We want a motorised animal kit for children from about six: an insect they snap together themselves, switch on, and watch flap its wings and waddle across the table. The wings should be big and feel soft, because they sweep near faces. The body should rock from side to side as it creeps, and the insect needs a friendly face. If a special piece can double as something else in another build, so much the better. Plan for 100,000 kits a year. Factory cost should stay under €7, without cells and box.

It has to build with our construction range, so the grid is fixed: 7 mm holes on a 14 mm square grid in pieces 7 mm thick, with a recess 9 mm wide and 2 mm deep at each mouth. Power is fixed by the range too: 4.5 V from AAA cells and a 0.6 W motor. Built up, it must fit a display space 160 mm wide, 180 mm long and 210 mm high, and weigh no more than 300 g with cells, since it will get knocked off tables. On fresh cells I want at least one wingbeat a second, and each wing should swing 25 degrees or more, or nobody will notice it.

Children will grab a wing while it runs. That mustn't break anything or leave the motor cooking. They'll also take it apart and rebuild it many times, by hand. Only the cell compartment may need a tool, and there it must, because EN 71 and EN 62115 apply. A cell put in backwards mustn't do harm. How it's made and who makes it is up to you.

# The design

**One shaft for wings and waddle**

The cost aim allows one motor, so one shaft must flap two wings and rock the body. I put a closed drive module in the middle with its output shaft across the rear. Each shaft end carries a pulley with a rubber ring, then an oval disc. A pin in the oval drives a rod, which rocks a wing hinged at the front. The oval is both crank and foot. A separate crank disc outside it would need another pin head and another layer, 14 mm a side. The width over the crank pins would go from 142 to 170 mm, past the 160 mm limit.

Round wheels would roll without rocking anything. The oval reaches 34.8 mm from the axle and the ring 27.4 mm, so each side rises and falls 7.4 mm twice a turn. The ovals sit a quarter turn apart, so one side is up while the other rests on its ring. Over the 91.5 mm between those contacts, that is a roll of nearly 5 degrees. Two pegs at the front are dragged as feet.

The three moving links must land on the grid. I take a crank of 14 mm, a rod of 84 mm and a wing lever of 56 mm, with 83.4 mm between shaft and hinge. Shortest plus longest is 98 mm against 139 mm for the other two, so the crank turns fully. The wing swings 31 degrees, from 20 to 50 degrees behind upright, and the angle between rod and wing stays between 55 and 86 degrees. A 28 mm crank would swing it 63 degrees, but that angle would fall to 41 degrees and the wings would ask about twice the torque.

**What the shaft must give**

A wing weighs about 30 g. At full lean its weight gives 0.29 N × 60 mm × sin 50° = 0.013 N m at the hinge, or about 0.24 N in the rod and at most 0.004 N m at the crank. The oval lifts about 1 N with its contact up to 15 mm from the axle, so 0.015 N m. With both wings and some friction, I count 0.025 N m.

The motor is a bought 130-size one: 9,600 rpm unloaded and 2 mN m at stall. One beat a second with margin calls for about 80 rpm, hence 118:1. A single worm stage would need a 118-tooth wheel, 59 mm across at module 0.5, in a box 42 mm high. Three equal spur stages need a last wheel of 49 teeth; at module 0.8 that is 39 mm, and the box is 38.4 mm high inside. Four stages fit: 10:30, 10:33 and 10:36 at module 0.5, then 10:33 at module 0.8, or 117.6:1. The shaft turns at 82 rpm unloaded and about 67 rpm at work.

At 70 % efficiency the stall torque is 2 × 117.6 × 0.7 = 165 mN m. Cells and fuse cut the stall current from 0.5 to 0.42 A, which leaves 0.14 N m, and 0.11 N m at 3.6 V.

**When a child holds a wing**

Without a clutch, the motor would stall and draw 0.42 A for as long as the wing is held. A fuse alone would stop the toy until it cooled. So the output gear is free on its shaft, and a spring presses its grooved hub onto a ridge 0.8 mm high with 30 degree flanks. The spring gives 1.14 N/mm × 6.5 mm = 7.4 N seated and 8.3 N at the crest. At 6.35 mm mean radius and friction of 0.1 to 0.2, the ridge alone slips at 0.038 to 0.046 N m. I estimate 0.05 to 0.07 N m with the gear's other rubbing. That is at least twice the need, and below stall even on tired cells.

At 0.07 N m the rod carries 5 N when square to the crank. Near the dead points the lever shrinks, so I take 20 N for rod and pins. That covers the crank only to about 15 degrees from a dead point: 0.07 / (0.014 × sin 15°) = 19 N. The last gear's teeth see 0.07 / 0.0132 = 5.3 N over 5 mm of face, about 5 MPa.

**Packing the module**

The module is 69.8 × 84 × 42 mm. Three cells lie side by side under the gears. In a row behind the box, they would take the toy to 179 mm long before any walls, against 180. The motor lies across the box between ribs of the right shell. Three gear clusters run on 2 mm steel pins held in posts of both shells. Nylon and acetal alternate from mesh to mesh, so like never runs on like. The acetal shaft turns in plain moulded bores; at 82 rpm the cost aim leaves no case for ball bearings.

A small board at the rear wall carries the slide switch and a resettable fuse that holds 0.25 A; the fuse isn't in the model yet. At work the motor draws 0.19 A. Four 26 AWG leads run from contacts and motor to one keyed plug. They are wedged between a shelf and a sleeve round the shaft, and hooks on the tray's roof keep one of them out of the gears.

**Pieces a child snaps together**

At this volume all the plastic is injection moulded. Beams, plates, rods and ovals share one section in ABS: 7 mm thick, a 1.2 mm web in the middle, with a rim and rings, and ribs on all but the ovals, drafted both ways. They need no slides, which keeps their moulds cheap. Feelers, rods and ovals each serve both sides from one mould, and one cube mould runs in two colours.

Pins and cubes are acetal, which stands repeated flexing and slides well on ABS. Their pegs are hollow and split, 6.8 mm across, with a 7.6 mm bead that catches behind the hole's land. Fixed pegs have pads 0.08 mm tight; pivots leave them out and run with 0.2 mm of play.

The head is a hollow three-toed paw with bought googly eyes, so it can serve as a foot in another build. Each wing is a hard 2 × 8 plate with a soft TPE loop over it. A flat strip bent by the child would need one mould, but it would pull on its pins and creep on the shelf. I mould each loop in its shape and pay for a second mould. The right loop's rear tab stands 7 mm off its plate; the left one lies flat.

**Order of assembly**

The factory wires motor, tray and board on the bench and lays them in the right shell. Gear pins, clusters and the shaft with its clutch follow from the open side, then the left shell and three screws. The child fits cells and door, then cubes, feelers, back, face and head, then on each side the pulley, the oval, the wing and last the rod with its pin. The cells change through one door with a captive screw.

**Check against the brief**

- Space: met. 142 mm wide and 160 mm long; 182 mm high when level, a few millimetres more as it waddles. The limits are 160, 180 and 210 mm.
- Mass: missed, by estimate. The toy comes to about 267 g and three alkaline cells to 35 g, so 302 g against 300 g; the wings' covers, each about 60 cm² of 1.2 mm TPE, would add some 14 g and make it 316 g. At least 16 g must come out. Which pieces can be thinner and still survive a fall has to be worked out, and the model doesn't have that saving. The lighter toy is then to be weighed.
- Falls from a table: not shown. The blow on shells, pegs and wing hinges has to be worked out, then drop-tested at the final weight.
- Wingbeat: about 1.1 a second at work on fresh cells, by calculation; to be tested. Tired cells fall below one.
- Wing swing: met, 31 degrees on both sides against 25.
- Supply: met, 4.5 V and a 0.6 W motor. At work the cells give 0.19 × 4.5 = 0.86 W.
- Grid: met within each 7 mm piece, with 7 mm holes 14 mm apart, though the feelers' bends put their outer holes off the frame's grid. The module's own sockets have the range's recess too, 2 mm deep. At 1.6 mm they would still take our pegs, but fall 0.4 mm short of the range.
- Rocking and creeping: the lift is there; grip on real tables is to be tested.
- Held wing: to be tested. The slip torque depends on friction and grease, and near the dead points the clutch no longer limits the force in the rod. Its peak there, with the child's pull on the wing, is still to be worked out for rod, pins and hinge peg. Slipping draws about 0.29 A, above the fuse's hold current, so a long hold may trip it. The fuse must be chosen anew to hold that current, and the motor's heat worked out for slipping and for stall.
- Building by hand: I estimate 30 N to push a peg in and 60 N to pull it out; to be tested with children, as is wear over many rebuilds.
- Soft wings: missed. The loops are soft, but the plates under them are hard. Before release, each plate's bare back, edges and pin heads need a soft TPE cover. It must stop short of the cubes, and of feeler and rod, which pass the edges with only 0.35 and 0.25 mm to spare; those spots stay hard. Still to be worked out are how the cover holds on the plate and comes off for a rebuild, how it goes round the loop's tabs and pins, and which pieces give up its weight. The model doesn't have it.
- A face, and a piece that doubles as another: met, the head is also a paw.
- Cell door and reversed cell: met. The door needs a screwdriver, and a reversed cell's minus end, at least 4.3 mm across, can't pass the 4 mm gap to the plus contact.
- EN 71 and EN 62115: to be tested. The open gaps round rod, oval and wing, where a finger could be caught, have to be worked out first.
- Cost: not costed; parts, moulding and assembly have to be priced against the €7 before release. One motor, shared moulds, straight pulls and plain bearings serve it; 25 moulds, and at least one more for the wings' covers, work against it.

Weak spots still open: the wall between the motor's rear boss and the upper side socket is only 0.5 mm and must be thickened; each wing hangs on one peg whose play lets it splay slightly, so its rubbing on feeler and rod needs a sum; and front feet 28 mm apart make the toy easy to push over, so they must stand wider.

design.py (build123d, millimetres) builds the pieces and their assembly, and ends with product, the parts list, where each made piece names the folder of its shop programs. Its other words: bodies: what moves as one, the first standing still; joins: how the copies of a body hold; joints: a tree, each at 0 in the pose drawn; holds_by: the pair that keeps a setting, or hand, or load; stops: copies that meet at the end of a range; loops: pins that close a linkage; couples: gears, screws, belts and cables; rolls: how it runs on the floor; springs: their two ends; cables: drawn only; order: each copy with the way it comes from, and how far; show: about six seconds of the product at work; along: threaded on before the wire is fixed; wobbles: wheels off centre; yearly: how many are made in a year; spec: the ratings, loads, sizes and flows of such a product; turn: leaves its place by turning; drives: what moves each axis. Part 1 of 2:

FILE: design.py
"""Flapping insect from a motorised snap-together construction kit.

One motor module turns a pulley and an oval on each side. A pin in each oval drives a rod, which rocks a wing.
x runs across, y to the rear, z up; side = 1 is the one at +x.
"""
import functools
import math

from build123d import *


# The kit's grid, holes and walls
PITCH = 14
THICK = PITCH / 2
HALF = 6.9  # from a hole to the edge of its beam
GAP = 0.25  # between faces that turn on each other
FIT = 0.2  # between mouldings that only locate each other
HOLE_D = 7
MOUTH_D = 9  # the recess at each end of a hole takes the peg's bead
CATCH = 5  # from a face to the edge that the bead catches
RING_D = 11.4
RIM = 1.2
RIB = 1.1
WEB = 1.2
POCKET_R = 0.55
EDGE_R = 0.4
DRAFT = 1

# Pegs and pins
PEG_D, PEG_BORE = 6.8, 5  # hollow, so that a peg goes in with about 30 N and comes out with about 60 N
PEG_L = 6.8
BEAD_D = 7.6
BEAD_W = 3.6  # the bead stands only where the prongs can give
FIXED_BEAD, PIVOT_BEAD = 4.85, 5.15  # a fixed peg's bead bears on the catch; a pivot's leaves a running gap
PAD_D, PAD_W, PAD_L = 7.08, 5, 1.4  # pads behind a fixed peg's bead press in the hole's land
SLIT, PRONG = 2.4, 4.75  # from the slit's root to the bead
HEX_AF = 12
NECK_AF = 8.4
FLANGE = 1.7
PIN_HEAD = 7.4
ROD_PLAY = 0.3
SHANK = THICK + ROD_PLAY  # a long pin is a closed tube through its first layer
PIN_BORE, PIN_FLOOR = 4.6, 1.2
WINDOW_W, WINDOW_H, WINDOW_DEEP = 11, 6, 2.4  # in the cube's fourth side
CORNER_DEEP, GATE_SUNK = 2.8, 0.6  # the cube's corner pockets; one is shallow and takes the gate's vestige

# Splined axle
AXLE_CORE, AXLE_BORE = 5.2, 2.4
SPLINE_W = 2.2
AXLE_PLAY = 0.2
AXLE_IN = 10  # length in the output shaft
BARB_AT, BARB_H, BARB_MARGIN = 7.2, 0.45, 0.3

# Frame and linkage
FOOT_Z = PITCH / 2 + THICK + PEG_L  # the lowest cubes
AXIS_Y, AXIS_Z = 5 * PITCH, FOOT_Z + PITCH
BROW_Z = AXIS_Z + PITCH  # the highest cubes, and the eyes
FEELER_BEND = 45
CRANK = PITCH
SIDES = (1, -1)
PHASE = {1: -3, -1: 87}  # the right crank stands up, the left one a quarter turn ahead
ROD_HOLES = 7
ROD_L = (ROD_HOLES - 1) * PITCH
WING_ROWS = 8
ROCKER = 4 * PITCH
FEELER_X = 1.5 * PITCH + THICK / 2
WING_X = 3 * PITCH + GAP
SHAFT_END = 2.5 * PITCH + GAP
PULLEY_X = SHAFT_END + THICK / 2
OVAL_X = PULLEY_X + 2 * THICK
ROD_X = OVAL_X + THICK + ROD_PLAY / 2
OVAL_PINS = [(-PITCH, 0), (PITCH, 0), (0, -PITCH)]
PULLEY_D, PULLEY_RIM = 54, 2.7
BELT, GROOVE_D = 1.8, 51.2
OVAL_A, OVAL_B, OVAL_END_R = AXIS_Z, 22.2, 13

# The corners of each loop's middle line as (behind the hinge, along the wing, radius)
STRIP_LOOPS = {
    1: [(-17.5, 36, 40), (-28, 79, 200), (-27.5, 117, 17), (-14.5, 126.5, 10), (-1, 118, 27), (3.5, 107.5, 11)],
    -1: [(-17.5, 25, 22), (-35, 73, 190), (-36, 110, 16), (-29, 122.5, 9), (-11, 115.5, 28), (-3.5, 108.5, 9)],
}
STAND_OFF = {1: THICK, -1: 0}  # the right rear tab stands off its plate on double pins; the left one is pinned flat
STRIP_HALF, STRIP_T = 13.4, 1.2
TAB_HALF = 13.6  # narrower than the wing plate, so that only the hard plate can touch the feeler
TAB_ROOT, TAB_TOE, TAB_LAP = 13.9, 13.9, 0.4  # from the front tab's middle to its ends; the band laps into it
REAR_ROOT, REAR_TOE = 13, {1: 16, -1: TAB_TOE}  # the same for the rear tabs
STRIP_TEETH, FRONT_TEETH = 9, 7  # a pitch each up to the crown; the two behind it share the rest
TOOTH_START = {1: 1.5, -1: 0.3}  # from the front tab
TOOTH_DEEP, TOOTH_BLUNT = 6.3, 0.13  # blunt: the share of a tooth over which each flank rounds into the tip
RIBS_A_TOOTH, STRIP_RIB_R, STRIP_RIB_H = 6, 0.6, 0.3

# Head: corners of its side outline as (rearward, up, radius), from the eyes' level on its back
HEAD_OUTLINE = [(-8.2, 6.85, 5.3), (-14.6, -17, 45), (-10.4, -35.3, 8)]
HEAD_HALF, HEAD_TOP, HEAD_CHIN, HEAD_WALL = 20.8, 7, -35.5, 1.5
TOE_HALF, TOE_R, VALLEY_R = 7.9, 5, 1.5
PANEL_HALF, PANEL_LOW, PANEL_HIGH, PANEL_FLOOR, PANEL_R = 19.4, -6.6, 5.2, -6, 0.5
NAIL_W, NAIL_H, NAIL_Z, NAIL_PROUD = 9.6, 7.4, -17.2, 0.5
NOTCH_HIGH, NOTCH_LOW, NOTCH_DEEP = -17.5, -27.3, 3.2
EYE_D, EYE_BACK, EYE_DOME, PUPIL_D = 12, 0.6, 2, 7.4

# Motor module, measured from the output axis
BOX_HALF, BOX_FRONT, BOX_REAR, BOX_TOP = 2 * PITCH + HALF, -4.5 * PITCH, 1.5 * PITCH, 1.5 * PITCH
BOX_WALL, BOX_R, BOX_DRAFT, BOX_RIB = 1.8, 2.4, 0.6, 1.3
BOX_MOUTH, BOX_FILLET, ROOT_R = 2, 0.9, 0.5
SOCKET_DEEP, SOCKET_WALL = PEG_L + 0.1, 1  # the side sockets are blind, and keep fingers and dust from the gears
SIDE_SOCKETS = [(-3 * PITCH, PITCH), (-2 * PITCH, PITCH), (-2 * PITCH, 0), (0, PITCH)]
AXLE_SOCKET = (-3 * PITCH, 0)
DIMPLES = [(-k * PITCH, -PITCH) for k in (1, 2, 3)]
REAR_DIMPLES = [(-PITCH, 0), (PITCH, 0)]
FRONT_SOCKETS = [(x * PITCH, z * PITCH) for x in (1, 2) for z in (-1, 1)]
TOP_SOCKET = (2 * PITCH, -PITCH)
FRONT_POCKET_H, FRONT_POCKET_DEEP, TOP_POCKET_DEEP = 8.6, 3.3, 1.2
SCREWS = [(-58, -2.5), *[(13.5, way * 13.5) for way in (-1, 1)]]
SCREW_D, SCREW_L, PILOT_D, PILOT_L, BOSS_D = 2.2, 9.5, 1.8, 8.6, 5.6
WELL_D, SPIGOT_D, SPIGOT, SCREW_SEAT = 5.2, 4.4, 1.5, 3.2
BOSS_CORE, BOSS_FLOOR = 3.6, 1.4  # behind its pilot hole, each boss is cored from outside

# Gear train as (module, pinion, wheel), from the motor on
STAGES = [(0.5, 10, 30), (0.5, 10, 33), (0.5, 10, 36), (0.8, 10, 33)]
SHIFT, BACKLASH, PRESSURE_ANGLE = 0.3, 0.2, 20  # shift and backlash in modules
CLUSTERS = [(-0.5, 2.5, 4.5), (-4, 2.5, 4.5), (-7.5, 3, 8)]  # x of the wheel's back, widths of wheel and pinion; they step toward -x
TRAIN_Z = PITCH / 2
GEAR_PIN_D, GEAR_PIN_L, GEAR_PIN_PLAY, GEAR_BORE = 2, 20, 0.12, 2.2
POST_D, VEE_APEX, VEE_ANGLE = 4, 0.2, 120
WEB_TIPS = {1: (14, 0.5), -1: (-12, -19.5)}  # how far the webs between the posts reach in each shell
MOTOR_X, PINION_X, PINION_W, PINION_BORE = 1.9, -4.7, 4.5, 1.92
MOTOR_D, MOTOR_FLATS, MOTOR_L, MOTOR_SHAFT_D, MOTOR_SHAFT_L = 20, 15, 25, 2, 9.5  # 130 size
MOTOR_END_D, MOTOR_END_L = 10, 2  # the 130 size's rear bearing boss
MOTOR_PLAY = 0.1
FLAT_RIBS = (-3, 2.2)  # above the motor's axis: the two ribs on its front flat straddle the one behind, so that it can't turn either way
MOTOR_TAG_X, MOTOR_TAG_Z, MOTOR_TAG_L = 22.5, 5, 2.5

# Output shaft and slip clutch
SHAFT_D, JOURNAL_D, SHOULDER_X, SHAFT_PLAY, END_FLOAT = 11, 9.5, 29.3, 0.25, 0.6
CLUTCH_X, CLUTCH_D, CLUTCH_T = -18, 14.4, 2.5
RIDGE_H, RIDGE_TOP, RIDGE_ANGLE = 0.8, 0.9, 30
OUTPUT_W = 5
KEYWAY_TURN, LATCH_X, LATCH_W = 45, 2.55, 2.3  # the keyways lie askew to the ridge, so that two straight slots open all four
SPRING_OD, SPRING_WIRE, SPRING_COILS, SPRING_L, SPRING_FREE = 13.4, 0.9, 3, 11, 17.5  # 8.3 N at the ridge's crest
CLIP_X, CLIP_GROOVE, CLIP_OD, CLIP_T = CLUTCH_X + OUTPUT_W + SPRING_L, 7, 14, 0.9  # DIN 6799

# Cell tray, door and contacts
CELL_D, CELL_L, CELL_PITCH = 10.3, 44.3, 11.6  # AAA, IEC R03
CELLS = [(-CELL_PITCH, 1), (0, -1), (CELL_PITCH, 1)]  # y, and the side of the plus pole
TRAY_Y, CELL_Z = -35.5, -13.6  # middle of the middle cell; the sizes below are measured from it
BAY_X, BAY_Y, BAY_TOP = 23.6, 17.2, 5.4
SADDLE_X, SADDLE_Z = (-12, 12), 1.5
TRAY_WALL, TRAY_X, TRAY_FRONT, TRAY_REAR = 1.3, 27.2, -21.9, 26.6
TRAY_RIM, TRAY_TOP, TRAY_FLANGE_X = -5.3, 7.6, 30
WAY_FOOT, WAY_LEAN = 24.6, 6.5  # each gap in the bay's end walls is drafted upward and downward from a plane that leans so
DOOR_T, DOOR_PLAY, DOOR_SCREW_Y = 1.8, 0.15, 22
DOOR_TABS, DOOR_TAB_W, DOOR_TAB_T, DOOR_TAB_Y = (-14, 14), 10, 1.6, (-20.2, -16.2)
DOOR_SCREW_L, WAIST_D, WAIST_L, KEEPER_D = 8, 1.4, 5, 1.6  # the M2 thread is driven through the door, whose hole then keeps the waist
CUP_T, NUT_AF, NUT_SEAT, NUT_BOSS = 1.2, 4, 5.8, 8.6
CONTACT_X, CONTACT_T, CONTACT_W, CONTACT_LOW, CONTACT_SLOT = 25.8, 0.4, 10, -4.3, 1
DOME_D, DOME_H = 1.8, 1.3  # its top lies 0.5 behind the bay's wall
STAY_L, STAY_W, STAY_H, STAY_EDGE = 7, 0.6, 0.55, 1.3  # embossed ribs keep a contact at the back of its slot
PIP_WAY = 4  # IEC R03: the plus pip, 3.8 across and 0.8 high at the worst, gets to the dome; a minus end, 4.3 or more across, can't
COIL_OD, COIL_WIRE, COIL_TURNS, COIL_FREE, COIL_WAY = 5.5, 0.5, 4, 9.5, 6.2  # 4.2 to 5.7 N on cells of 43.3 to 44.5
TAG_W, TAG_L, TAG_R, TAG_HOLE = 2.8, 4, 1.2, 1.2
CONTACT_R, CUT_R = 0.5, 0.3

# Switch board, upright at the rear wall
BOARD_Y, BOARD_T, BOARD_H, BOARD_R, BOARD_ENDS = 11, 1.6, 19, 1, (-3, 19.5)
SWITCH_L, SWITCH_W, SWITCH_H, SWITCH_TRAVEL, KNOB, KNOB_L = 8.6, 4.3, 4.7, 2, 2, 4  # SS12D07
SWITCH_HOLES = [(0, -4.1, 1.5), (0, -2, 0.8), (0, 0, 0.8), (0, 2, 0.8), (0, 4.1, 1.5)]
SOCKET_X, SOCKET_PINS, SOCKET_DRILL = 10.5, (-3, -1, 1, 3), 0.75  # JST PH, four ways
SLIDER_W, SLIDER_L, SLIDER_T, THUMB, THUMB_L, THUMB_PLAY = 7.4, 12, 1.4, 5, 3.8, 0.4
PLUG_L = 8.2

# The leads' way. They lie in the right shell, where nothing turns in the open
LEAD_D, LANE_X, LANE_PITCH = 1.3, 22.9, 1.35  # 26 AWG
SLEEVE_X, SLEEVE_D, SLEEVE_BORE = 1, 14.2, 12.2  # round the output shaft
SHELF_Y, SHELF_LEG_Y, SHELF_Z, WEDGE_X = (-15.5, 1.5), -6, -8.8, 19  # from WEDGE_X on, the leads are wedged 0.1 tight between shelf and sleeve
HOOKS, HOOK_Y, HOOK_W, HOOK_GAP = [(-9, 1), (0, -1), (9, 1)], -5.8, 3, 1.5  # on the tray's roof: x, and the side of the post

# Places that follow from the sizes above
SLANT = PITCH * math.sin(math.radians(FEELER_BEND))
FEELER_HOLES = [(0, -2 * PITCH), (0, -PITCH), (0, 0), (-SLANT, SLANT), *[(-2 * SLANT - k * PITCH, 2 * SLANT) for k in range(3)]]
HINGE_Y, HINGE_Z = -SLANT, BROW_Z + SLANT
PLATE_Y = -PITCH / 2 - THICK / 2  # the wing plate's middle plane, before the hinge
TOP_ROW = (WING_ROWS - 2) * PITCH
FRONT_TAB = (PLATE_Y - THICK, PITCH / 2)  # the tabs' middles
REAR_TAB = {side: (PLATE_Y + THICK + STAND_OFF[side], TOP_ROW + PITCH / 2) for side in SIDES}


def crank_pin(angle):
    """The crank pin's (y, z), so many degrees forward of straight up."""
    return AXIS_Y - CRANK * math.sin(math.radians(angle)), AXIS_Z + CRANK * math.cos(math.radians(angle))


def wing_tilt(angle):
    """The wing's lean from upright at that angle of its crank."""
    y, z = crank_pin(angle)
    span = math.hypot(y - HINGE_Y, z - HINGE_Z)
    opening = math.acos((ROCKER**2 + span**2 - ROD_L**2) / (2 * ROCKER * span))
    return math.degrees(math.atan2(y - HINGE_Y, z - HINGE_Z) - opening)


TILT = {side: wing_tilt(PHASE[side]) for side in SIDES}
TILT_ENDS = [end(map(wing_tilt, range(360))) for end in (min, max)]
KNEE = {side: (HINGE_Y + ROCKER * math.sin(math.radians(tilt)), HINGE_Z + ROCKER * math.cos(math.radians(tilt))) for side, tilt in TILT.items()}
CENTRES = [module * (pinion + wheel) / 2 for module, pinion, wheel in STAGES]
MOTOR_Y, *PIN_Y = [-math.sqrt(CENTRES[3] ** 2 - TRAIN_Z**2) - sum(CENTRES[k:3]) for k in range(4)]
PIN_X = [x - (wheel + pinion) / 2 for x, wheel, pinion in CLUSTERS]
RATIO = math.prod(wheel / pinion for _, pinion, wheel in STAGES)
BOX_SLOPE = math.tan(math.radians(BOX_DRAFT))
BEARING_X = SHOULDER_X + END_FLOAT / 2
ROOF = BAY_TOP + TRAY_WALL
PLUS_X, COIL_X = CONTACT_X - CONTACT_T - DOME_H, CONTACT_X - CONTACT_T
COIL_L = PLUS_X + COIL_X - CELL_L


def mesh_angles():
    """The turn of the motor's pinion and of each cluster at which a tooth faces a gap of the next wheel."""
    angles, axes = [PHASE[-1]], [*[(y, TRAIN_Z) for y in (MOTOR_Y, *PIN_Y)], (0, 0)]
    for (_, pinion, wheel), here, there in reversed(list(zip(STAGES, axes, axes[1:]))):
        line = math.degrees(math.atan2(there[1] - here[1], there[0] - here[0]))
        angles.insert(0, (line + 180 / pinion - (angles[0] - line - 180) * wheel / pinion) % 360)
    return angles


# ---------------------------------------------------------------- beams and plates


def grid(columns, rows):
    return [((i - (columns - 1) / 2) * PITCH, (k - (rows - 1) / 2) * PITCH) for i in range(columns) for k in range(rows)]


def neighbours(holes):
    return [(a, b) for k, a in enumerate(holes) for b in holes[k + 1 :] if math.dist(a, b) < PITCH + 0.1]


def between(a, b):
    """The middle between two points of a sketch, turned along them."""
    return Location(((a[0] + b[0]) / 2, (a[1] + b[1]) / 2, 0), math.degrees(math.atan2(b[1] - a[1], b[0] - a[0])))


@functools.cache
def kit_hole():
    """The kit's hole along z: a land in the middle, and a recess with a sloping floor at each mouth."""
    land = CATCH - THICK / 2
    upper = [(HOLE_D / 2, land), (MOUTH_D / 2 - 0.05, land + 0.3), (MOUTH_D / 2, THICK / 2 + 0.1), (0, THICK / 2 + 0.1)]
    with BuildPart() as hole:
        with BuildSketch(Plane.XZ):
            Polygon(*[(r, -z) for r, z in reversed(upper)], *upper, align=None)
        revolve(axis=Axis.Z)
    return hole.part


def pockets(outline, rings, ribs=(), rim=RIM, cut_rings=()):
    """What rim, rings and ribs leave of a face, with round corners."""
    with BuildSketch() as cores:
        add(outline)
        offset(amount=-rim - POCKET_R)
        with Locations(*rings, *cut_rings):
            Circle(RING_D / 2 + POCKET_R, mode=Mode.SUBTRACT)
        for a, b in ribs:
            with Locations(between(a, b)):
                Rectangle(math.dist(a, b), RIB + 2 * POCKET_R, mode=Mode.SUBTRACT)
    faces = cores.faces()
    for place in cut_rings:
        with BuildSketch() as remnant:
            add(outline)
            offset(amount=-rim - POCKET_R)
            with Locations(place):
                Circle(MOUTH_D / 2 - POCKET_R, mode=Mode.INTERSECT)
        faces += remnant.faces()
    return [Face(f.outer_wire().offset_2d(POCKET_R), [w.offset_2d(-POCKET_R) for w in f.inner_wires()]) for f in faces if f.area > 0.2]


def perforated(outline, holes, ribs=(), cut_rings=()):
    """A flat piece of the kit about z = 0: rim, rings and ribs on a middle web, drafted both ways."""
    hollows = pockets(outline, holes, ribs, cut_rings=cut_rings)
    with BuildPart() as piece:
        extrude(outline, amount=THICK / 2, dir=(0, 0, 1), taper=DRAFT)
        fillet(piece.faces().sort_by(Axis.Z)[-1].edges(), EDGE_R)
        extrude([Pos(0, 0, THICK / 2) * f for f in hollows], amount=(THICK - WEB) / 2, dir=(0, 0, -1), taper=DRAFT, mode=Mode.SUBTRACT)
        mirror(about=Plane.XY)
        with Locations(*holes):
            add(kit_hole(), mode=Mode.SUBTRACT)
    return piece.part


def plate(columns, rows):
    holes = grid(columns, rows)
    with BuildSketch() as outline:
        RectangleRounded((columns - 1) * PITCH + 2 * HALF, (rows - 1) * PITCH + 2 * HALF, HALF)
    return perforated(outline.sketch, holes, neighbours(holes))


def make_wing_plate():
    return plate(2, WING_ROWS)


def make_back_plate():
    return plate(3, 5)


def make_face_plate():
    return plate(3, 2)


def make_rod():
    holes = grid(ROD_HOLES, 1)
    with BuildSketch() as outline:
        SlotCenterToCenter(ROD_L, 2 * HALF)
    return perforated(outline.sketch, holes, neighbours(holes))


def make_feeler():
    """A beam bent twice: its upright end is the frame, its slant carries the wing, its level end is the feeler."""
    corners = FEELER_HOLES[::2]
    with BuildSketch() as outline:
        with BuildLine():
            Polyline(*corners)
            offset(amount=HALF)
        make_face()
    return perforated(outline.sketch, FEELER_HOLES, neighbours(FEELER_HOLES))


def make_oval():
    """The crank. Its outline is a four-centre oval, whose rim cuts through the rings of the grid's corners."""
    end = OVAL_A - OVAL_END_R
    flank_r = (end**2 + OVAL_B**2 - OVAL_END_R**2) / (2 * (OVAL_B - OVAL_END_R))
    turn = math.atan2(end, flank_r - OVAL_B)
    x, y = OVAL_END_R * math.cos(turn), end + OVAL_END_R * math.sin(turn)
    with BuildSketch() as outline:
        with BuildLine():
            for way in (1, -1):
                ThreePointArc((way * x, -way * y), (way * OVAL_B, 0), (way * x, way * y))
                ThreePointArc((way * x, way * y), (0, way * OVAL_A), (-way * x, way * y))
        make_face()
    holes = [*grid(3, 3), (0, 2 * PITCH), (0, -2 * PITCH)]
    return perforated(outline.sketch, holes, cut_rings=[(i * PITCH, k * 2 * PITCH) for i in (1, -1) for k in (1, -1)])


def splined(play, deeper=0):
    """The section of the kit's axle, or with play that of its socket; deeper keyways let the axle's barbs through."""
    with BuildSketch() as section:
        Rectangle(PITCH, SPLINE_W + play)
        Rectangle(SPLINE_W + play, PITCH)
        Circle((PEG_D + play) / 2 + deeper, mode=Mode.INTERSECT)
        Circle((AXLE_CORE + play) / 2)
    return section.sketch


def make_pulley():
    holes = grid(3, 3)
    radius, lean = PULLEY_D / 2, THICK / 2 * math.tan(math.radians(DRAFT))
    with BuildSketch() as outline:
        Circle(radius)
    hollows = pockets(outline.sketch, holes, rim=PULLEY_RIM)
    with BuildPart() as pulley:
        with BuildSketch(Plane.XZ) as rim:
            Polygon((0, 0), (GROOVE_D / 2, 0), (GROOVE_D / 2, BELT / 2 + 0.05), (radius, BELT / 2 + 0.15), (radius - lean, THICK / 2), (0, THICK / 2), align=None)
            fillet(rim.vertices().group_by(Axis.Y)[-1].sort_by(Axis.X)[-1], EDGE_R)
        revolve(axis=Axis.Z)
        extrude([Pos(0, 0, THICK / 2) * f for f in hollows], amount=(THICK - WEB) / 2, dir=(0, 0, -1), taper=DRAFT, mode=Mode.SUBTRACT)
        with Locations((0, 0, THICK / 2)):
            Cone(AXLE_CORE / 2, PEG_D / 2 + 0.3, 1.1, align=(Align.CENTER, Align.CENTER, Align.MAX), mode=Mode.SUBTRACT)
        extrude(splined(AXLE_PLAY, BARB_H), amount=THICK / 2, mode=Mode.SUBTRACT)  # takes the axle
        mirror(about=Plane.XY)
        with Locations(*[hole for hole in holes if hole != (0, 0)]):
            add(kit_hole(), mode=Mode.SUBTRACT)
    return pulley.part


def make_pulley_ring():
    with BuildPart() as ring:
        with BuildSketch(Plane.XZ):
            with Locations(((GROOVE_D + BELT) / 2, 0)):
                RectangleRounded(BELT, BELT, 0.3)
        revolve(axis=Axis.Z)
    return ring.part


# ---------------------------------------------------------------- pins and cubes


def peg_bore(tip, floor=0):
    """The core of a peg along +z, from its floor to well past its tip."""
    return turned([(PEG_BORE / 2 + (z - tip) * BOX_SLOPE, z) for z in (floor, tip + PITCH)])


@functools.cache
def peg(shank=0, pivot=False):
    """A hollow peg along +z, on a closed shank of that length. Its slit runs through along y. A pivot turns freely; the others sit tight."""
    r, tip, bead = PEG_D / 2, min(shank + PEG_L, 2 * THICK), shank + (PIVOT_BEAD if pivot else FIXED_BEAD)
    with BuildPart() as split_peg:
        add(turned([(r, bead), (BEAD_D / 2, bead + 0.5), (BEAD_D / 2, bead + 0.6), (r, tip - 0.2)]))
        Box(PITCH, BEAD_W, 2 * tip, mode=Mode.INTERSECT)
        if not pivot:
            add(turned([(r, bead - PAD_L - 0.8), (PAD_D / 2, bead - PAD_L), (PAD_D / 2, bead + 0.6), (r, bead + 1.2)]))
            Box(PITCH, PAD_W, 2 * tip, mode=Mode.INTERSECT)
        add(turned([(r, -0.5), (r, tip - 0.2), (r - 0.2, tip)]))
        with BuildSketch(Plane.XZ):
            with Locations((0, bead - PRONG + PITCH)):
                SlotOverall(2 * PITCH, SLIT, rotation=90)
        extrude(amount=PEG_D, both=True, taper=-DRAFT, mode=Mode.SUBTRACT)
        add(peg_bore(tip), mode=Mode.SUBTRACT)
    return split_peg.part


@functools.cache
def spool(height):
    """The grip of every pin, from z = 0 up: two hexagon flanges and a neck for the fingernails."""
    with BuildPart() as grip:
        with BuildSketch(Plane.XY, Plane.XY.offset(height - FLANGE)):
            RegularPolygon(HEX_AF / 2, 6, major_radius=False)
        extrude(amount=FLANGE)
        chamfer(grip.edges().filter_by(Plane.XY), 0.25)
        with BuildSketch():
            RegularPolygon(NECK_AF / 2, 6, major_radius=False)
        extrude(amount=height)
    return grip.part


def pin_bore(top, depth):
    """The cored bore in a pin's head, with its lead-in."""
    r = PIN_BORE / 2
    with BuildPart() as bore:
        with BuildSketch(Plane.XZ):
            Polygon((0, top), (0, top - depth), (r - 0.01 * depth, top - depth), (r, top - 0.3), (r + 0.3, top), align=None)
        revolve(axis=Axis.Z)
    return bore.part


def make_hex_pin():
    """Joins two layers: the first can turn on its shank, and short prongs catch in the second. The head stands on z = 0."""
    with BuildPart() as pin:
        add(spool(PIN_HEAD))
        add(peg(SHANK), rotation=(180, 0, 0))
        add(pin_bore(PIN_HEAD, PIN_HEAD - PIN_FLOOR), mode=Mode.SUBTRACT)
    return pin.part


def make_double_pin():
    """Holds two layers half a pitch apart; two green ones are the feet, and two black ones carry the right strip's rear tab."""
    with BuildPart() as pin:
        with Locations((0, 0, -THICK / 2)):
            add(spool(THICK))
        with Locations(Pos(0, 0, THICK / 2), Pos(0, 0, -THICK / 2) * Rot(180, 0, 0)):
            add(peg())
        with Locations(Rot(0, 0, 0), Rot(180, 0, 0)):
            add(peg_bore(THICK / 2 + PEG_L), mode=Mode.SUBTRACT)
    return pin.part


def make_axle_pin():
    """Keys a pulley to the output shaft."""
    tip, barb, r = -THICK - AXLE_IN, -THICK - BARB_AT, PEG_D / 2
    with BuildPart() as pin:
        extrude(splined(0), amount=tip)
        with Locations((0, 0, tip)):
            Cone(r - 1, r - 1 - 2 * tip, -2 * tip, align=(Align.CENTER, Align.CENTER, Align.MIN), mode=Mode.INTERSECT)
        with BuildSketch(Plane.XZ):
            for way in (1, -1):
                Polygon(*[(way * x, z) for x, z in [(r - 0.7, barb), (r - 0.7, tip + 0.6), (r - 0.4, tip + 0.6), (r + BARB_H, barb - 0.6), (r + BARB_H, barb - 0.5), (r, barb)][::way]], align=None)
        extrude(amount=SPLINE_W / 2, both=True)
        with BuildSketch(Plane.XZ):
            with Locations((0, tip)):
                SlotOverall(2 * (AXLE_IN - 1), SPLINE_W + 0.1, rotation=90)
        extrude(amount=PEG_D, both=True, taper=-DRAFT, mode=Mode.SUBTRACT)
        add(spool(THICK - GAP))
        add(pin_bore(THICK - GAP, THICK - GAP - PIN_FLOOR), mode=Mode.SUBTRACT)
        add(turned([(AXLE_BORE / 2 - 0.1, PIN_FLOOR - THICK), (AXLE_BORE / 2, PIN_FLOOR)]), mode=Mode.SUBTRACT)
    return pin.part


def make_cube():
    """A pivot toward +x, fixed pegs toward -x and +y, sockets along z, and a window toward -y in which the sockets' beads catch."""
    half = PITCH / 2
    with BuildPart() as cube:
        with BuildSketch():
            RectangleRounded(PITCH, PITCH, 0.7)
        extrude(amount=half, taper=BOX_DRAFT)
        chamfer(cube.faces().sort_by(Axis.Z)[-1].edges(), 0.25)
        with BuildSketch(Plane.XY.offset(half)) as corners:
            Rectangle(PITCH - 2 * RIM, PITCH - 2 * RIM)
            Circle(RING_D / 2 + 0.2, mode=Mode.SUBTRACT)
            fillet(corners.vertices(), 0.45)
        extrude(amount=-CORNER_DEEP, taper=DRAFT, mode=Mode.SUBTRACT)
        with Locations((0, 0, half - THICK / 2)):
            add(kit_hole(), mode=Mode.SUBTRACT)
        mirror(about=Plane.XY)
        extrude(Pos(0, 0, -GATE_SUNK) * corners.sketch.faces().sort_by(Axis((0, 0, 0), (1, 1, 0)))[-1], amount=CORNER_DEEP, dir=(0, 0, -1))
        for way in ((1, 0, 0), (-1, 0, 0), (0, 1, 0)):
            with Locations(Plane(Vector(way) * half, x_dir=Vector(0, 0, 1).cross(Vector(way)), z_dir=way)):
                add(peg(pivot=way[0] > 0))
        add(cube_window(), mode=Mode.SUBTRACT)
    return cube.part


def cube_window():
    with BuildPart() as window:
        with BuildSketch(Plane.XZ.offset(PITCH / 2)):
            RectangleRounded(WINDOW_W, WINDOW_H, 0.8)
        extrude(amount=-WINDOW_DEEP, taper=DRAFT)
        with BuildSketch(Plane.XZ.offset(PITCH / 2)):
            RectangleRounded(WINDOW_W - 0.4, PITCH - 2 * CATCH + 0.15, 0.6)
        extrude(amount=-PITCH + 1.8, taper=BOX_DRAFT)
    return window.part


# ---------------------------------------------------------------- wing strips


@functools.cache
def strip_path(side):
    """The band's middle line, from the front tab over the wing plate to the rear tab."""
    front, rear = ((y, z + root - TAB_LAP) for (y, z), root in ((FRONT_TAB, TAB_ROOT), (REAR_TAB[side], REAR_ROOT)))
    with BuildLine(Plane.YZ) as path:
        FilletPolyline(front, *[(y, z) for y, z, _ in STRIP_LOOPS[side]], rear, radius=[r for _, _, r in STRIP_LOOPS[side]])
    return path.wire()


def strip_station(side, teeth):
    """The plane across the strip, so many teeth from the front tab."""
    path, crown = strip_path(side), TOOTH_START[side] + FRONT_TEETH * PITCH
    if teeth <= FRONT_TEETH:
        along = teeth * PITCH + TOOTH_START[side] * min(2 * teeth, 1)
    else:
        along = crown + (path.length - crown) * (teeth - FRONT_TEETH) / (STRIP_TEETH - FRONT_TEETH)
    share = along / path.length
    return Plane(path @ share, x_dir=(1, 0, 0), z_dir=path % share)


@functools.cache
def strip_tab(root, toe):
    """A 2 x 2 end plate that reaches so far from its middle toward the band (+y) and toward its round free end."""
    holes = grid(2, 2)
    with BuildSketch() as outline:
        with Locations((0, (root - toe) / 2)):
            Rectangle(2 * TAB_HALF, root + toe)
        fillet(outline.vertices().group_by(Axis.Y)[0], TAB_HALF - PITCH / 2)
        fillet(outline.vertices().group_by(Axis.Y)[-1], 0.7)
    return perforated(outline.sketch, holes, [(holes[0], holes[2])])


def tooth_trim(side, tip):
    """What is trimmed off the band's inner edge round one tooth, from valley to valley along the loop."""
    steps, flank = 2 * RIBS_A_TOOTH, math.hypot(0.5, TOOTH_BLUNT) - TOOTH_BLUNT
    with BuildPart() as trim:
        for teeth in (tip - 0.5 + k / steps for k in range(steps + 1)):
            if 0 <= teeth <= STRIP_TEETH:
                edge = STRIP_HALF - TOOTH_DEEP * (math.hypot(teeth - tip, TOOTH_BLUNT) - TOOTH_BLUNT) / flank
                with BuildSketch(strip_station(side, teeth)):
                    with Locations((-side * (edge + PITCH / 2), 0)):
                        Rectangle(PITCH, 3 * STRIP_T)
        loft()
    return trim.part


def wing_strip(side):
    """A soft band with ribs from edge to edge on both faces, teeth toward the middle, and a tab at each end."""
    path, face = strip_path(side), STRIP_T / 2 + STRIP_RIB_H - STRIP_RIB_R
    ribs = [strip_station(side, k / RIBS_A_TOOTH) for k in range(1, STRIP_TEETH * RIBS_A_TOOTH)]
    with BuildSketch(Plane.YZ.offset(side * STRIP_HALF)) as section:
        with BuildLine():
            add(Plane.YZ.to_local_coords(path))
        trace(line_width=STRIP_T)
        with Locations(*[Plane.YZ.to_local_coords(rib.origin + rib.y_dir * way * face) for rib in ribs for way in (1, -1)]):
            Circle(STRIP_RIB_R)
    with BuildPart() as strip:
        extrude(section.sketch, amount=2 * STRIP_HALF + 1, dir=(-side, 0, 0))
        add([tooth_trim(side, tip) for tip in range(STRIP_TEETH + 1)], mode=Mode.SUBTRACT, clean=False)
        for (y, z), ends in ((FRONT_TAB, (TAB_ROOT, TAB_TOE)), (REAR_TAB[side], (REAR_ROOT, REAR_TOE[side]))):
            with Locations(Pos(0, y, z) * Rot(90, 0, 0)):
                add(strip_tab(*ends), clean=False)
    return strip.part


def make_right_strip():
    return wing_strip(1)


def make_left_strip():
    return wing_strip(-1)


# ---------------------------------------------------------------- head and eyes


def toe(x0, x1, inset, back):
    """One toe of the paw from x0 to x1, so far inside its skin, from y = back forward."""
    lean = math.tan(math.radians(DRAFT))
    with BuildSketch(Plane.YZ.offset(x0 - 1)) as side:
        with BuildLine():
            corners = [(4, HEAD_TOP + 4 * lean), *[(y, z) for y, z, _ in HEAD_OUTLINE], (4, HEAD_CHIN - 4 * lean)]
            FilletPolyline(*corners, radius=[r for _, _, r in HEAD_OUTLINE])
            Line(corners[0], corners[-1])
        make_face()
        if inset:
            offset(amount=-inset, kind=Kind.INTERSECTION)
    with BuildPart() as body:
        extrude(side.sketch, amount=x1 - x0 + 2, dir=(1, 0, 0))
        with BuildSketch():
            Polygon((x0 + inset, 0), (x0 + inset + 20 * lean, -20), (x1 - inset - 20 * lean, -20), (x1 - inset, 0), (x1 - inset + 2 * lean, 2), (x0 + inset - 2 * lean, 2), align=None)
        extrude(amount=50, both=True, mode=Mode.INTERSECT)
        flanks = body.faces().filter_by(lambda f: abs(f.normal_at().X) > 0.99)
        fillet([e for f in flanks for e in f.edges() if e.center().Y < 1.9], TOE_R - inset)
        split(bisect_by=Plane.XZ.offset(-back))
    return body.part


@functools.cache
def paw(inset=0, back=0):
    """The three toes side by side."""
    return [toe(x0, x1, inset, back) for x0, x1 in ((-HEAD_HALF, TOE_HALF - PITCH), (-TOE_HALF, TOE_HALF), (PITCH - TOE_HALF, HEAD_HALF))]


def head_notch():
    """The arch in the paw's back edge."""
    with BuildPart() as notch:
        with BuildSketch(Plane.YZ):
            Polygon((1, NOTCH_HIGH + 0.5), (-NOTCH_DEEP + 1.4, NOTCH_HIGH - 0.5), (-NOTCH_DEEP, NOTCH_HIGH - 2), (-NOTCH_DEEP, NOTCH_LOW + 0.2), (1, NOTCH_LOW), align=None)
        extrude(amount=2 * HEAD_HALF, both=True)
    return notch.part


def head_panel(grown):
    """The flat recess behind the eyes, or with grown the wall round it."""
    with BuildPart() as panel:
        with BuildSketch(Plane.XZ.offset(-PANEL_FLOOR - grown)):
            with Locations((0, (PANEL_LOW + PANEL_HIGH) / 2)):
                RectangleRounded(2 * (PANEL_HALF + grown), PANEL_HIGH - PANEL_LOW + 2 * grown, 1 + grown)
        extrude(amount=12, taper=-3)
        fillet(panel.faces().sort_by(Axis.Y)[-1].edges(), PANEL_R + grown)
    return panel.part


def toe_room(hollow):
    """The inside of one toe, rounded where its walls meet the eye panel's."""
    wall = head_panel(HEAD_WALL)
    with BuildPart() as room:
        add(hollow)
        add(wall, mode=Mode.SUBTRACT)
        fillet([e for e in room.edges() if all(skin.shell().distance_to(e @ 0.5) < 0.01 for skin in (wall, hollow))], HEAD_WALL / 2)
    return room.part


def make_head():
    """A three-toed paw, open at the back. Its back lies on y = 0, the eyes' holes on z = 0."""
    eyes = [(-PITCH, 0), (PITCH, 0)]
    rooms = [toe_room(hollow) for hollow in paw(HEAD_WALL, 1)]
    with BuildPart() as nails:
        with BuildSketch(Plane.XZ.offset(10)):
            with Locations(*[(k * PITCH - 0.3 * k, NAIL_Z) for k in (-1, 0, 1)]):
                RectangleRounded(NAIL_W, NAIL_H, 2.6)
        extrude(amount=5, taper=3)
        add(Pos(0, -NAIL_PROUD, 0) * paw()[0].fuse(*paw()[1:]), mode=Mode.INTERSECT)
    with BuildPart() as head:
        add(paw())
        valleys = head.edges().filter_by(lambda e: all(abs(abs((e @ t).X) - PITCH / 2) < 0.02 for t in (0, 0.5, 1)))
        fillet(valleys, VALLEY_R)
        add(nails.part)
        add(rooms, mode=Mode.SUBTRACT)
        add(head_panel(0), mode=Mode.SUBTRACT)
        with BuildSketch(Plane.XZ.offset(THICK)):
            with Locations(*eyes):
                Circle(RING_D / 2 - 0.1)
        extrude(amount=-2.5, taper=-DRAFT)
        with BuildSketch(Plane.XZ):
            with Locations(*eyes):
                Circle(RING_D / 2 - 0.1)
        extrude(amount=THICK - 2.5, taper=-DRAFT / 2)
        with BuildSketch(Plane.XZ.offset(THICK)):
            with Locations(*eyes):
                RegularPolygon(HEX_AF / 2 + 0.2, 6, major_radius=False, rotation=90)
        extrude(amount=8, taper=-3, mode=Mode.SUBTRACT)
        with Locations(*[Pos(x, -THICK / 2, z) * Rot(90, 0, 0) for x, z in eyes]):
            add(kit_hole(), mode=Mode.SUBTRACT)
        add(head_notch(), mode=Mode.SUBTRACT)
    return head.part


def make_eye_back():
    """The white of a bought googly eye, with a ring-barbed stem for the pin's bore."""
    with BuildPart() as back:
        Cylinder(EYE_D / 2, EYE_BACK, align=(Align.CENTER, Align.CENTER, Align.MIN))
        r = PIN_BORE / 2
        add(turned([(r - 0.4, -4.5), (r, -3.7), (r, -2.8), (r - 0.3, -2.8), (r, -2), (r, -1), (r - 0.3, -1), (r - 0.3, 0)]))
    return back.part


def make_eye_cap():
    with BuildPart() as cap:
        for inset, mode in ((0, Mode.ADD), (0.3, Mode.SUBTRACT)):
            with BuildSketch(Plane.XZ):
                with Locations((0, EYE_BACK)):
                    Ellipse(EYE_D / 2 - inset, EYE_DOME - inset)
                    Rectangle(EYE_D, EYE_D, align=(Align.MIN, Align.MIN), mode=Mode.INTERSECT)
            revolve(axis=Axis.Z, mode=mode)
    return cap.part


def make_pupil():
    with BuildPart() as pupil:
        with Locations((0, PUPIL_D / 2 - EYE_D / 2 + 0.6, EYE_BACK)):
            Cylinder(PUPIL_D / 2, 0.4, align=(Align.CENTER, Align.CENTER, Align.MIN))
    return pupil.part


# ---------------------------------------------------------------- motor module: shells


def box_block(side, inset):
    """One half of the module's box, so far inside its skin."""
    with BuildPart() as block:
        with BuildSketch(Plane.YZ):
            with Locations(((BOX_FRONT + BOX_REAR) / 2, 0)):
                RectangleRounded(BOX_REAR - BOX_FRONT - 2 * inset, 2 * (BOX_TOP - inset), max(BOX_R - inset, 1.4))
        extrude(amount=side * (BOX_HALF - inset), taper=BOX_DRAFT)
        fillet(block.faces().sort_by(Axis((0, 0, 0), (side, 0, 0)))[-1].edges(), BOX_FILLET if inset else 0.8)
    return block.part


def upright(side, tip, shapes, foot=BOX_HALF):
    """Posts and ribs that stand on a side wall and reach to x = tip. A shape is (y, z, d), (y0, z0, y1, z1) or a list of corners."""
    solids = []
    for shape in shapes:
        with BuildPart() as post:
            with BuildSketch(Plane.YZ.offset(tip)):
                if isinstance(shape, list):
                    Polygon(*shape, align=None)
                elif len(shape) == 3:
                    with Locations(shape[:2]):
                        Circle(shape[2] / 2)
                else:
                    with Locations(((shape[0] + shape[2]) / 2, (shape[1] + shape[3]) / 2)):
                        Rectangle(abs(shape[2] - shape[0]), abs(shape[3] - shape[1]))
            extrude(amount=abs(side * foot - tip), dir=(side, 0, 0), taper=-BOX_DRAFT)
        solids.append(post.part)
    return solids


def crush_rib(y, z, angle, length):
    """The corners of a rib that runs at that angle away from its narrow land at (y, z)."""
    half = [(0, 0.15), (0.5, BOX_RIB / 2), (length, BOX_RIB / 2)]
    corners = [Vector(u, way * v).rotate(Axis.Z, angle) for way in (-1, 1) for u, v in half[::-way]]
    return [(y + corner.X, z + corner.Y) for corner in corners]


def turned(profile):
    """A body of revolution about z from (r, z) corners that start and end next to the axis."""
    with BuildPart() as body:
        with BuildSketch(Plane.XZ):
            Polygon((0, profile[0][1]), *profile, (0, profile[-1][1]), align=None)
        revolve(axis=Axis.Z)
    return body.part


def box_socket():
    """The kit's hole in a wall whose face is z = 0, sunk toward +z."""
    return turned([(MOUTH_D / 2, -0.5), (MOUTH_D / 2 - 0.05, BOX_MOUTH - 0.3), (HOLE_D / 2 + 0.04, BOX_MOUTH), (HOLE_D / 2, CATCH + 0.4)])


def blind_socket():
    """The same mouth on a plain bore, in which a peg holds by its pads."""
    return turned([(MOUTH_D / 2, -0.5), (MOUTH_D / 2 - 0.05, BOX_MOUTH - 0.3), (HOLE_D / 2 + 0.04, BOX_MOUTH), (HOLE_D / 2 - 0.02, SOCKET_DEEP)])


def inward(side, x, y, z):
    """A place on a shell, with its z pointing from that side's wall toward the other."""
    return Location(Plane((x, y, z), x_dir=(0, 1, 0), z_dir=(-side, 0, 0)))


def post_tips(side):
    """Where the gear posts of a shell end: a running gap from each cluster."""
    return [x + GAP if side > 0 else x - wheel - pinion - GAP for x, wheel, pinion in CLUSTERS]


@functools.cache
def gear_wall(side):
    """Three posts and the webs that tie them. A vee on its unloaded side cores each post down to the side wall.

    The pins stand in the right shell's seats, and the left shell traps them.
    """
    r, foot, tips = (GEAR_PIN_D + GEAR_PIN_PLAY) / 2, BOX_HALF - 1, post_tips(side)
    spread = POST_D * math.tan(math.radians(VEE_ANGLE / 2))
    with BuildPart() as wall:
        for y, tip in zip(PIN_Y, tips):
            add(upright(side, tip, [(y, TRAIN_Z, POST_D)], foot))
            with BuildSketch(Plane.YZ.offset(tip)):
                with Locations((y + VEE_APEX, TRAIN_Z)):
                    Polygon((0, 0), (POST_D, -spread), (POST_D, spread), align=None)
            extrude(amount=abs(side * foot - tip), dir=(side, 0, 0), taper=0.5, mode=Mode.SUBTRACT)
        for front, rear, tip in zip(PIN_Y, PIN_Y[1:], WEB_TIPS[side]):
            add(upright(side, tip, [(front + 0.5, TRAIN_Z + 1.1, rear - 1, TRAIN_Z + 1.1 + RIB)], foot))
        for y, middle, tip in zip(PIN_Y, PIN_X, tips):
            depth = GEAR_PIN_L / 2 - abs(tip - middle) + (0 if side > 0 else 0.4)
            with Locations(inward(side, tip, y, TRAIN_Z)):
                add(turned([(r - depth * BOX_SLOPE / 2, -depth), (r + depth * BOX_SLOPE / 2, -0.3), (r + 0.3, 0)]), mode=Mode.SUBTRACT)
    return wall.part


def screw_bosses():
    """The right shell's bosses: their tips are the spigots that locate the left shell."""
    r, tip, tube, length = PILOT_D / 2, SPIGOT_D / 2, BOSS_D / 2, BOX_HALF - 1
    with BuildPart() as bosses:
        with Locations(*[inward(1, -SPIGOT, y, z) for y, z in SCREWS]):
            add(turned([(tube + length * BOX_SLOPE, -SPIGOT - length), (tube, -SPIGOT), (tip + SPIGOT * BOX_SLOPE, -SPIGOT), (tip, -0.3), (tip - 0.3, 0)]))
            add(turned([(r - PILOT_L * BOX_SLOPE, -PILOT_L), (r, -0.3), (r + 0.3, 0)]), mode=Mode.SUBTRACT)
    return bosses.part


def shaft_sleeve():
    """Covers the turning shaft in the right shell, and stands it upright until the left shell is on."""
    r, length = SLEEVE_BORE / 2, BEARING_X - SLEEVE_X
    with BuildPart() as sleeve:
        add(upright(1, SLEEVE_X, [(0, 0, SLEEVE_D)]))
        with Locations(inward(1, SLEEVE_X, 0, 0)):
            add(turned([(r - length * BOX_SLOPE, -length), (r, -0.3), (r + 0.3, 0)]), mode=Mode.SUBTRACT)
    return sleeve.part


def motor_stop():
    """The left shell's rib that stops the motor's face."""
    return upright(-1, MOTOR_X - FIT, [(MOTOR_Y - BOX_RIB / 2, TRAIN_Z + 5, MOTOR_Y + BOX_RIB / 2, TRAIN_Z + MOTOR_D / 2)], foot=BOX_HALF - 1)


def rim_ribs(side):
    """The ribs that stand against a shell's front, top, floor and back."""
    band, brace = BOX_FRONT + CATCH - PITCH * BOX_SLOPE, TOP_SOCKET[1] - RING_D / 2 + 0.2
    # thick bands behind the front sockets, and the gear posts' brace
    ribs = upright(side, 0, [(BOX_FRONT, way * (PITCH - RING_D / 2), band, way * BOX_TOP) for way in (1, -1)])
    ribs += upright(side, WEB_TIPS[side][1], [(brace, TRAIN_Z + 1.8, brace + RIB, BOX_TOP)])
    if side > 0:
        # three of the motor's crush ribs, the leg of the leads' shelf, and a tie from the front boss to the wall
        (front_y, front_z), tie = SCREWS[0], BOSS_D / 2 - 1.4
        front, top = MOTOR_Y - MOTOR_FLATS / 2, TRAIN_Z + MOTOR_D / 2
        ribs += upright(1, MOTOR_X + 1, [*[crush_rib(front, TRAIN_Z + z, 180, front - BOX_FRONT) for z in FLAT_RIBS], crush_rib(MOTOR_Y, top, 90, BOX_TOP - top)])
        ribs += upright(1, 0, [(SHELF_LEG_Y - RIB / 2, -BOX_TOP, SHELF_LEG_Y + RIB / 2, SHELF_Z - BOX_RIB / 2), (BOX_FRONT, front_z - tie, front_y - 1.1, front_z + tie)])
    else:
        # the ties of the motor's stop and of the rear screws' wells
        ribs += upright(-1, 0, [(MOTOR_Y - RIB / 2, TRAIN_Z + 6, MOTOR_Y + RIB / 2, BOX_TOP)])
        ribs += upright(-1, 0, [(y, z - 1.3, BOX_REAR, z + 1.3) for y, z in SCREWS[1:]] + [(y - 1.3, z, y + 1.3, math.copysign(BOX_TOP, z)) for y, z in SCREWS[1:]])
    return ribs


@functools.cache
def shell_room(side):
    """The inside of a shell, with everything that stands in it."""
    wall, tray_top = BOX_HALF - BOX_WALL, CELL_Z + TRAY_TOP + 0.03
    block, ribs = box_block(side, BOX_WALL), rim_ribs(side)
    with BuildPart() as room:
        add(block)
        add(ribs, mode=Mode.SUBTRACT)
    rounded = []
    for part in room.solids():
        along = part.edges().filter_by(lambda e: e.length > BOX_HALF / 3 and abs((e % 0.5).X) > 0.99)
        roots = [e for e in along if all(min(skin.shell().distance_to(e.center()) for skin in skins) < 0.01 for skins in ([block], ribs))]
        rounded.append(part.fillet(ROOT_R, roots))
    with BuildPart() as room:
        add(rounded)
        # a pad under the top socket, and cups behind the side sockets
        standing = upright(side, side * (TOP_SOCKET[0] - RING_D / 2), [(TOP_SOCKET[1] - RING_D / 2, BOX_TOP - CATCH, TOP_SOCKET[1] + RING_D / 2, BOX_TOP)])
        cup, deep = HOLE_D / 2 + SOCKET_WALL, SOCKET_DEEP + SOCKET_WALL - BOX_WALL
        for y, z in (*SIDE_SOCKETS, AXLE_SOCKET):
            standing.append(inward(side, side * wall, y, z) * turned([(RING_D / 2 + 0.1, -0.3), (cup + 0.1, CATCH - BOX_WALL), (cup, deep)]))
        # the rib that holds down tray and contacts, and the gear posts
        standing += upright(side, side * (BAY_X - 1), [(TRAY_Y - 9, tray_top + 0.05, TRAY_Y + 9, tray_top + 0.05 + BOX_WALL)])
        standing.append(gear_wall(side))
        if side > 0:
            # the rest of the motor's cradle: two more crush ribs along its whole length, one of them on the first gear post, and two stops behind it
            flat, top, bottom = MOTOR_FLATS / 2, TRAIN_Z + MOTOR_D / 2, TRAIN_Z - MOTOR_D / 2
            standing += upright(1, MOTOR_X + 1, [
                crush_rib(MOTOR_Y + flat, TRAIN_Z, 0, 0.8),
                crush_rib(MOTOR_Y, bottom, -90, 1.5),
                (SCREWS[0][0] + 1.3, bottom - 0.7 - BOX_RIB, MOTOR_Y + 1, bottom - 0.7),
            ])
            standing += upright(1, MOTOR_X + MOTOR_L, [(BOX_FRONT, 3, MOTOR_Y - flat + 1.5, 5), (MOTOR_Y - 1, top - 2, MOTOR_Y + 1, BOX_TOP)])
            # a shelf carries the leads, and keeps the door's nut in its pocket
            shelf = upright(1, 0, [(SHELF_Y[0], SHELF_Z - BOX_RIB, SHELF_Y[1], SHELF_Z)])[0]
            standing.append(shelf.cut(*upright(-1, WEDGE_X, [(SHELF_LEG_Y + 1.2, -BOX_TOP, BOX_REAR, 0)])))
            standing += [screw_bosses(), shaft_sleeve(), *[board_rail(way) for way in (1, -1)]]
        else:
            # the shaft's bearing, the motor's stop, the screws' wells, and stops for the board's edge
            standing += [*upright(-1, -BEARING_X, [(0, 0, JOURNAL_D + 3.5)]), *motor_stop()]
            standing += upright(-1, 0, [(y, z, WELL_D + 2 * RIB) for y, z in SCREWS])
            standing += upright(-1, BOARD_ENDS[0] - FIT, [(BOARD_Y + 1, way * (BOARD_H / 2 - 1.6), BOARD_Y + 1 + BOX_RIB, way * (BOARD_H / 2 + 2)) for way in (1, -1)])
        add(standing, mode=Mode.SUBTRACT)
        if side > 0:
            add(motor_seat())
    return room.part

def motor_seat():
    """What the motor takes off the cradle's ribs: no draft, so that its pinion stays in mesh, and a lead-in. Two sockets' cups are scalloped round its rear boss."""
    with BuildPart() as seat:
        with BuildSketch(Plane.YZ.offset(MOTOR_X + 1.8)) as can:
            with Locations((MOTOR_Y, TRAIN_Z)):
                Circle((MOTOR_D + MOTOR_PLAY) / 2)
                Rectangle(MOTOR_FLATS + MOTOR_PLAY, 2 * MOTOR_D, mode=Mode.INTERSECT)
        extrude(amount=MOTOR_L - 1.8)
        extrude(can.sketch, amount=-1, taper=-15)
        with BuildSketch(Plane.YZ.offset(MOTOR_X + MOTOR_L)):
            with Locations((MOTOR_Y, TRAIN_Z)):
                Circle(MOTOR_END_D / 2 + FIT)
        extrude(amount=MOTOR_END_L + 2 * FIT, taper=BOX_DRAFT)
    return seat.part


def board_rail(way):
    """A channel in the right shell for the board's upper or lower edge. The board stands on its floor."""
    edge = way * (BOARD_H / 2 + 0.15)
    with BuildPart() as rail:
        add(upright(1, 0, [(BOARD_Y - 1.5, edge - way * 1.2, BOARD_Y + BOARD_T + 1.5, edge + way * 1.5)]))
        with BuildSketch(Plane.YZ.offset(BOARD_ENDS[1])):
            with Locations((BOARD_Y + BOARD_T / 2, edge - way * 2)):
                Rectangle(BOARD_T + FIT, 4)
        extrude(amount=-BOARD_ENDS[1], taper=-BOX_DRAFT, mode=Mode.SUBTRACT)
    return rail.part


def tray_opening(side):
    """A shell's half of the opening in the floor, which widens downward."""
    return slab((-side, side * (TRAY_X + FIT)), (TRAY_Y + TRAY_FRONT - FIT / 2, TRAY_Y + TRAY_REAR + FIT / 2), (BOX_WALL + 0.45 - BOX_TOP, -BOX_TOP - 1), -DRAFT)


def shell_openings(side):
    """What is open at the seam: the slider's slot behind, and the spigots' seats."""
    with BuildPart() as openings:
        with BuildSketch(Plane.YZ.offset(side * (THUMB / 2 + THUMB_PLAY))):
            with Locations((BOX_REAR, 0)):
                Rectangle(4.4, THUMB + SWITCH_TRAVEL + 2 * THUMB_PLAY)
        extrude(amount=-side * (THUMB / 2 + THUMB_PLAY))
        if side < 0:
            with Locations(*[inward(-1, 0, y, z) for y, z in SCREWS]):
                add(turned([(SCREW_D / 2 + 0.15, -SCREW_SEAT), (SCREW_D / 2 + 0.15, -SPIGOT), (SPIGOT_D / 2 + 0.08, -SPIGOT), (SPIGOT_D / 2 + 0.1, -0.3), (SPIGOT_D / 2 + 0.3, 0)]))
    return openings.part


def front_pockets(side):
    """The pockets between the front's sockets; the outer ones are open at the corner."""
    with BuildSketch(Plane.XZ.offset(-BOX_FRONT - FRONT_POCKET_DEEP)) as floors:
        with Locations(*[(side * (BOX_HALF / 2 + 1.5), way * PITCH) for way in (1, -1)]):
            Rectangle(BOX_HALF, FRONT_POCKET_H - 0.2)
        with Locations(*[(side * x, z) for x, z in FRONT_SOCKETS]):
            Circle(RING_D / 2, mode=Mode.SUBTRACT)
        fillet(floors.vertices(), 0.4)
    with BuildPart() as cores:
        extrude(floors.sketch, amount=FRONT_POCKET_DEEP + 0.5, dir=(0, -1, 0), taper=-DRAFT)
    return cores.part


def top_pockets(side):
    """The pockets round the top's socket, open at the side."""
    with BuildSketch(Plane.XY.offset(BOX_TOP - TOP_POCKET_DEEP)) as floors:
        with Locations((side * (TOP_SOCKET[0] + 1), TOP_SOCKET[1])):
            Rectangle(PITCH + 2, FRONT_POCKET_H + 2)
        with Locations((side * TOP_SOCKET[0], TOP_SOCKET[1])):
            Circle(RING_D / 2, mode=Mode.SUBTRACT)
        fillet(floors.vertices(), 0.4)
    with BuildPart() as cores:
        extrude(floors.sketch, amount=TOP_POCKET_DEEP, dir=(0, 0, 1), taper=-DRAFT)
    return cores.part


def shell(side):
    face, top_x, top_y = side * BOX_HALF, side * TOP_SOCKET[0], TOP_SOCKET[1]
    with BuildPart() as half:
        add(box_block(side, 0))
        add(shell_room(side), mode=Mode.SUBTRACT)
        add([shell_openings(side), tray_opening(side)], mode=Mode.SUBTRACT)
        for post in [screw_bosses(), gear_wall(1)] if side > 0 else motor_stop():  # these reach past the seam
            add(post.split(Plane.YZ, Keep.BOTTOM if side > 0 else Keep.TOP))
        d, floor = (BOSS_CORE, PILOT_L - SPIGOT + BOSS_FLOOR) if side > 0 else (WELL_D, SCREW_SEAT)
        with Locations(*[inward(-side, side * floor, y, z) for y, z in SCREWS]):
            add(turned([(d / 2, 0), (d / 2 + (BOX_HALF - floor) * BOX_SLOPE, BOX_HALF - floor)]), mode=Mode.SUBTRACT)
        with Locations(*[inward(side, face, y, z) for y, z in SIDE_SOCKETS]):
            add(blind_socket(), mode=Mode.SUBTRACT)
        with Locations(*[inward(side, face, y, z) for y, z in (*DIMPLES, *REAR_DIMPLES)]):
            add(turned([(MOUTH_D / 2 - 0.1, 0), (MOUTH_D / 2 - 0.2, 0.7)]), mode=Mode.SUBTRACT)
        extrude(inward(side, face, *AXLE_SOCKET) * splined(0.4), amount=SOCKET_DEEP, taper=BOX_DRAFT, mode=Mode.SUBTRACT)
        bore, length = (JOURNAL_D + SHAFT_PLAY) / 2, BOX_HALF - BEARING_X
        with Locations(inward(side, face, 0, 0)):
            add(turned([(bore + length * BOX_SLOPE, 0), (bore, length - 0.3), (bore + 0.3, length)]), mode=Mode.SUBTRACT)
        with BuildSketch(Plane.YZ.offset(face)):
            with Locations(*[(y, BOX_TOP) for y, _ in SIDE_SOCKETS[:2]]):
                Rectangle(MOUTH_D, 2.6)  # notches in the top edge
        extrude(amount=-side * 2.5, mode=Mode.SUBTRACT)
        add([front_pockets(side), top_pockets(side)], mode=Mode.SUBTRACT)
        with Locations(*[Pos(side * x, BOX_FRONT, z) * Rot(-90, 0, 0) for x, z in FRONT_SOCKETS], Pos(top_x, top_y, BOX_TOP) * Rot(180, 0, 0)):
            add(box_socket(), mode=Mode.SUBTRACT)
    return half.part


def make_right_shell():
    return shell(1)


def make_left_shell():
    return shell(-1)


# ---------------------------------------------------------------- motor module: drive


def gear_outline(module, teeth, is_pinion):
    """Involute teeth, one of them on +x. Pinions are shifted out; wheels are shifted in and carry the backlash."""
    alpha, shift = math.radians(PRESSURE_ANGLE), SHIFT if is_pinion else -SHIFT
    pitch_r = module * teeth / 2
    base, root = pitch_r * math.cos(alpha), pitch_r + module * (shift - 1.25)
    tip = pitch_r + module * (shift + (0.9 if is_pinion else 1))
    thickness = math.pi / 2 + 2 * shift * math.tan(alpha) - (0 if is_pinion else BACKLASH)

    def half_angle(r):
        roll = math.acos(min(base / r, 1))
        return thickness / teeth + math.tan(alpha) - alpha - math.tan(roll) + roll

    def point(r, angle):
        return r * math.cos(angle), r * math.sin(angle)

    low = max(base, root)
    radii = [low + (tip - low) * share for share in (0, 0.1, 0.35, 0.65, 1)]
    edges = []
    for k in range(teeth):
        middle, step = 2 * math.pi * k / teeth, 2 * math.pi / teeth
        for way in (-1, 1):
            flank = [point(r, middle + way * half_angle(r)) for r in radii]
            edges.append(Edge.make_spline([Vector(p) for p in flank]))
            if low > root:
                edges.append(Edge.make_line(point(root, middle + way * half_angle(low)), flank[0]))
        edges.append(Edge.make_three_point_arc(*(point(tip, middle + way * half_angle(tip)) for way in (-1, 0, 1))))
        edges.append(Edge.make_three_point_arc(*(point(root, middle + a) for a in (half_angle(low), step / 2, step - half_angle(low)))))
    return Face(Wire(edges))


def bore_with_lead_ins(d, length):
    return turned([(d / 2 + 0.25, 0), (d / 2, 0.3), (d / 2, length - 0.3), (d / 2 + 0.25, length)])


def make_motor_pinion():
    module, teeth, _ = STAGES[0]
    with BuildPart() as pinion:
        extrude(gear_outline(module, teeth, True), amount=PINION_W, dir=(0, 0, 1))
        add(bore_with_lead_ins(PINION_BORE, PINION_W), mode=Mode.SUBTRACT)
    return pinion.part


def cluster(k):
    """The wheel of one stage with the pinion of the next."""
    _, wheel_w, pinion_w = CLUSTERS[k]
    with BuildPart() as gear:
        extrude(gear_outline(STAGES[k][0], STAGES[k][2], False), amount=wheel_w, dir=(0, 0, 1))
        extrude(gear_outline(STAGES[k + 1][0], STAGES[k + 1][1], True), amount=wheel_w + pinion_w, dir=(0, 0, 1))
        add(bore_with_lead_ins(GEAR_BORE, wheel_w + pinion_w), mode=Mode.SUBTRACT)
    return gear.part


def make_first_cluster():
    return cluster(0)


def make_second_cluster():
    return cluster(1)


def make_third_cluster():
    return cluster(2)


def clutch_ridge(length, height):
    """A ridge along y with sloping flanks, standing on z = 0."""
    foot = RIDGE_TOP / 2 + RIDGE_H / math.tan(math.radians(RIDGE_ANGLE))
    top = foot - height / math.tan(math.radians(RIDGE_ANGLE))
    with BuildPart() as ridge:
        with BuildSketch(Plane.XZ):
            Polygon((-foot, 0), (foot, 0), (top, height), (-top, height), align=None)
        extrude(amount=length / 2, both=True)
    return ridge.part
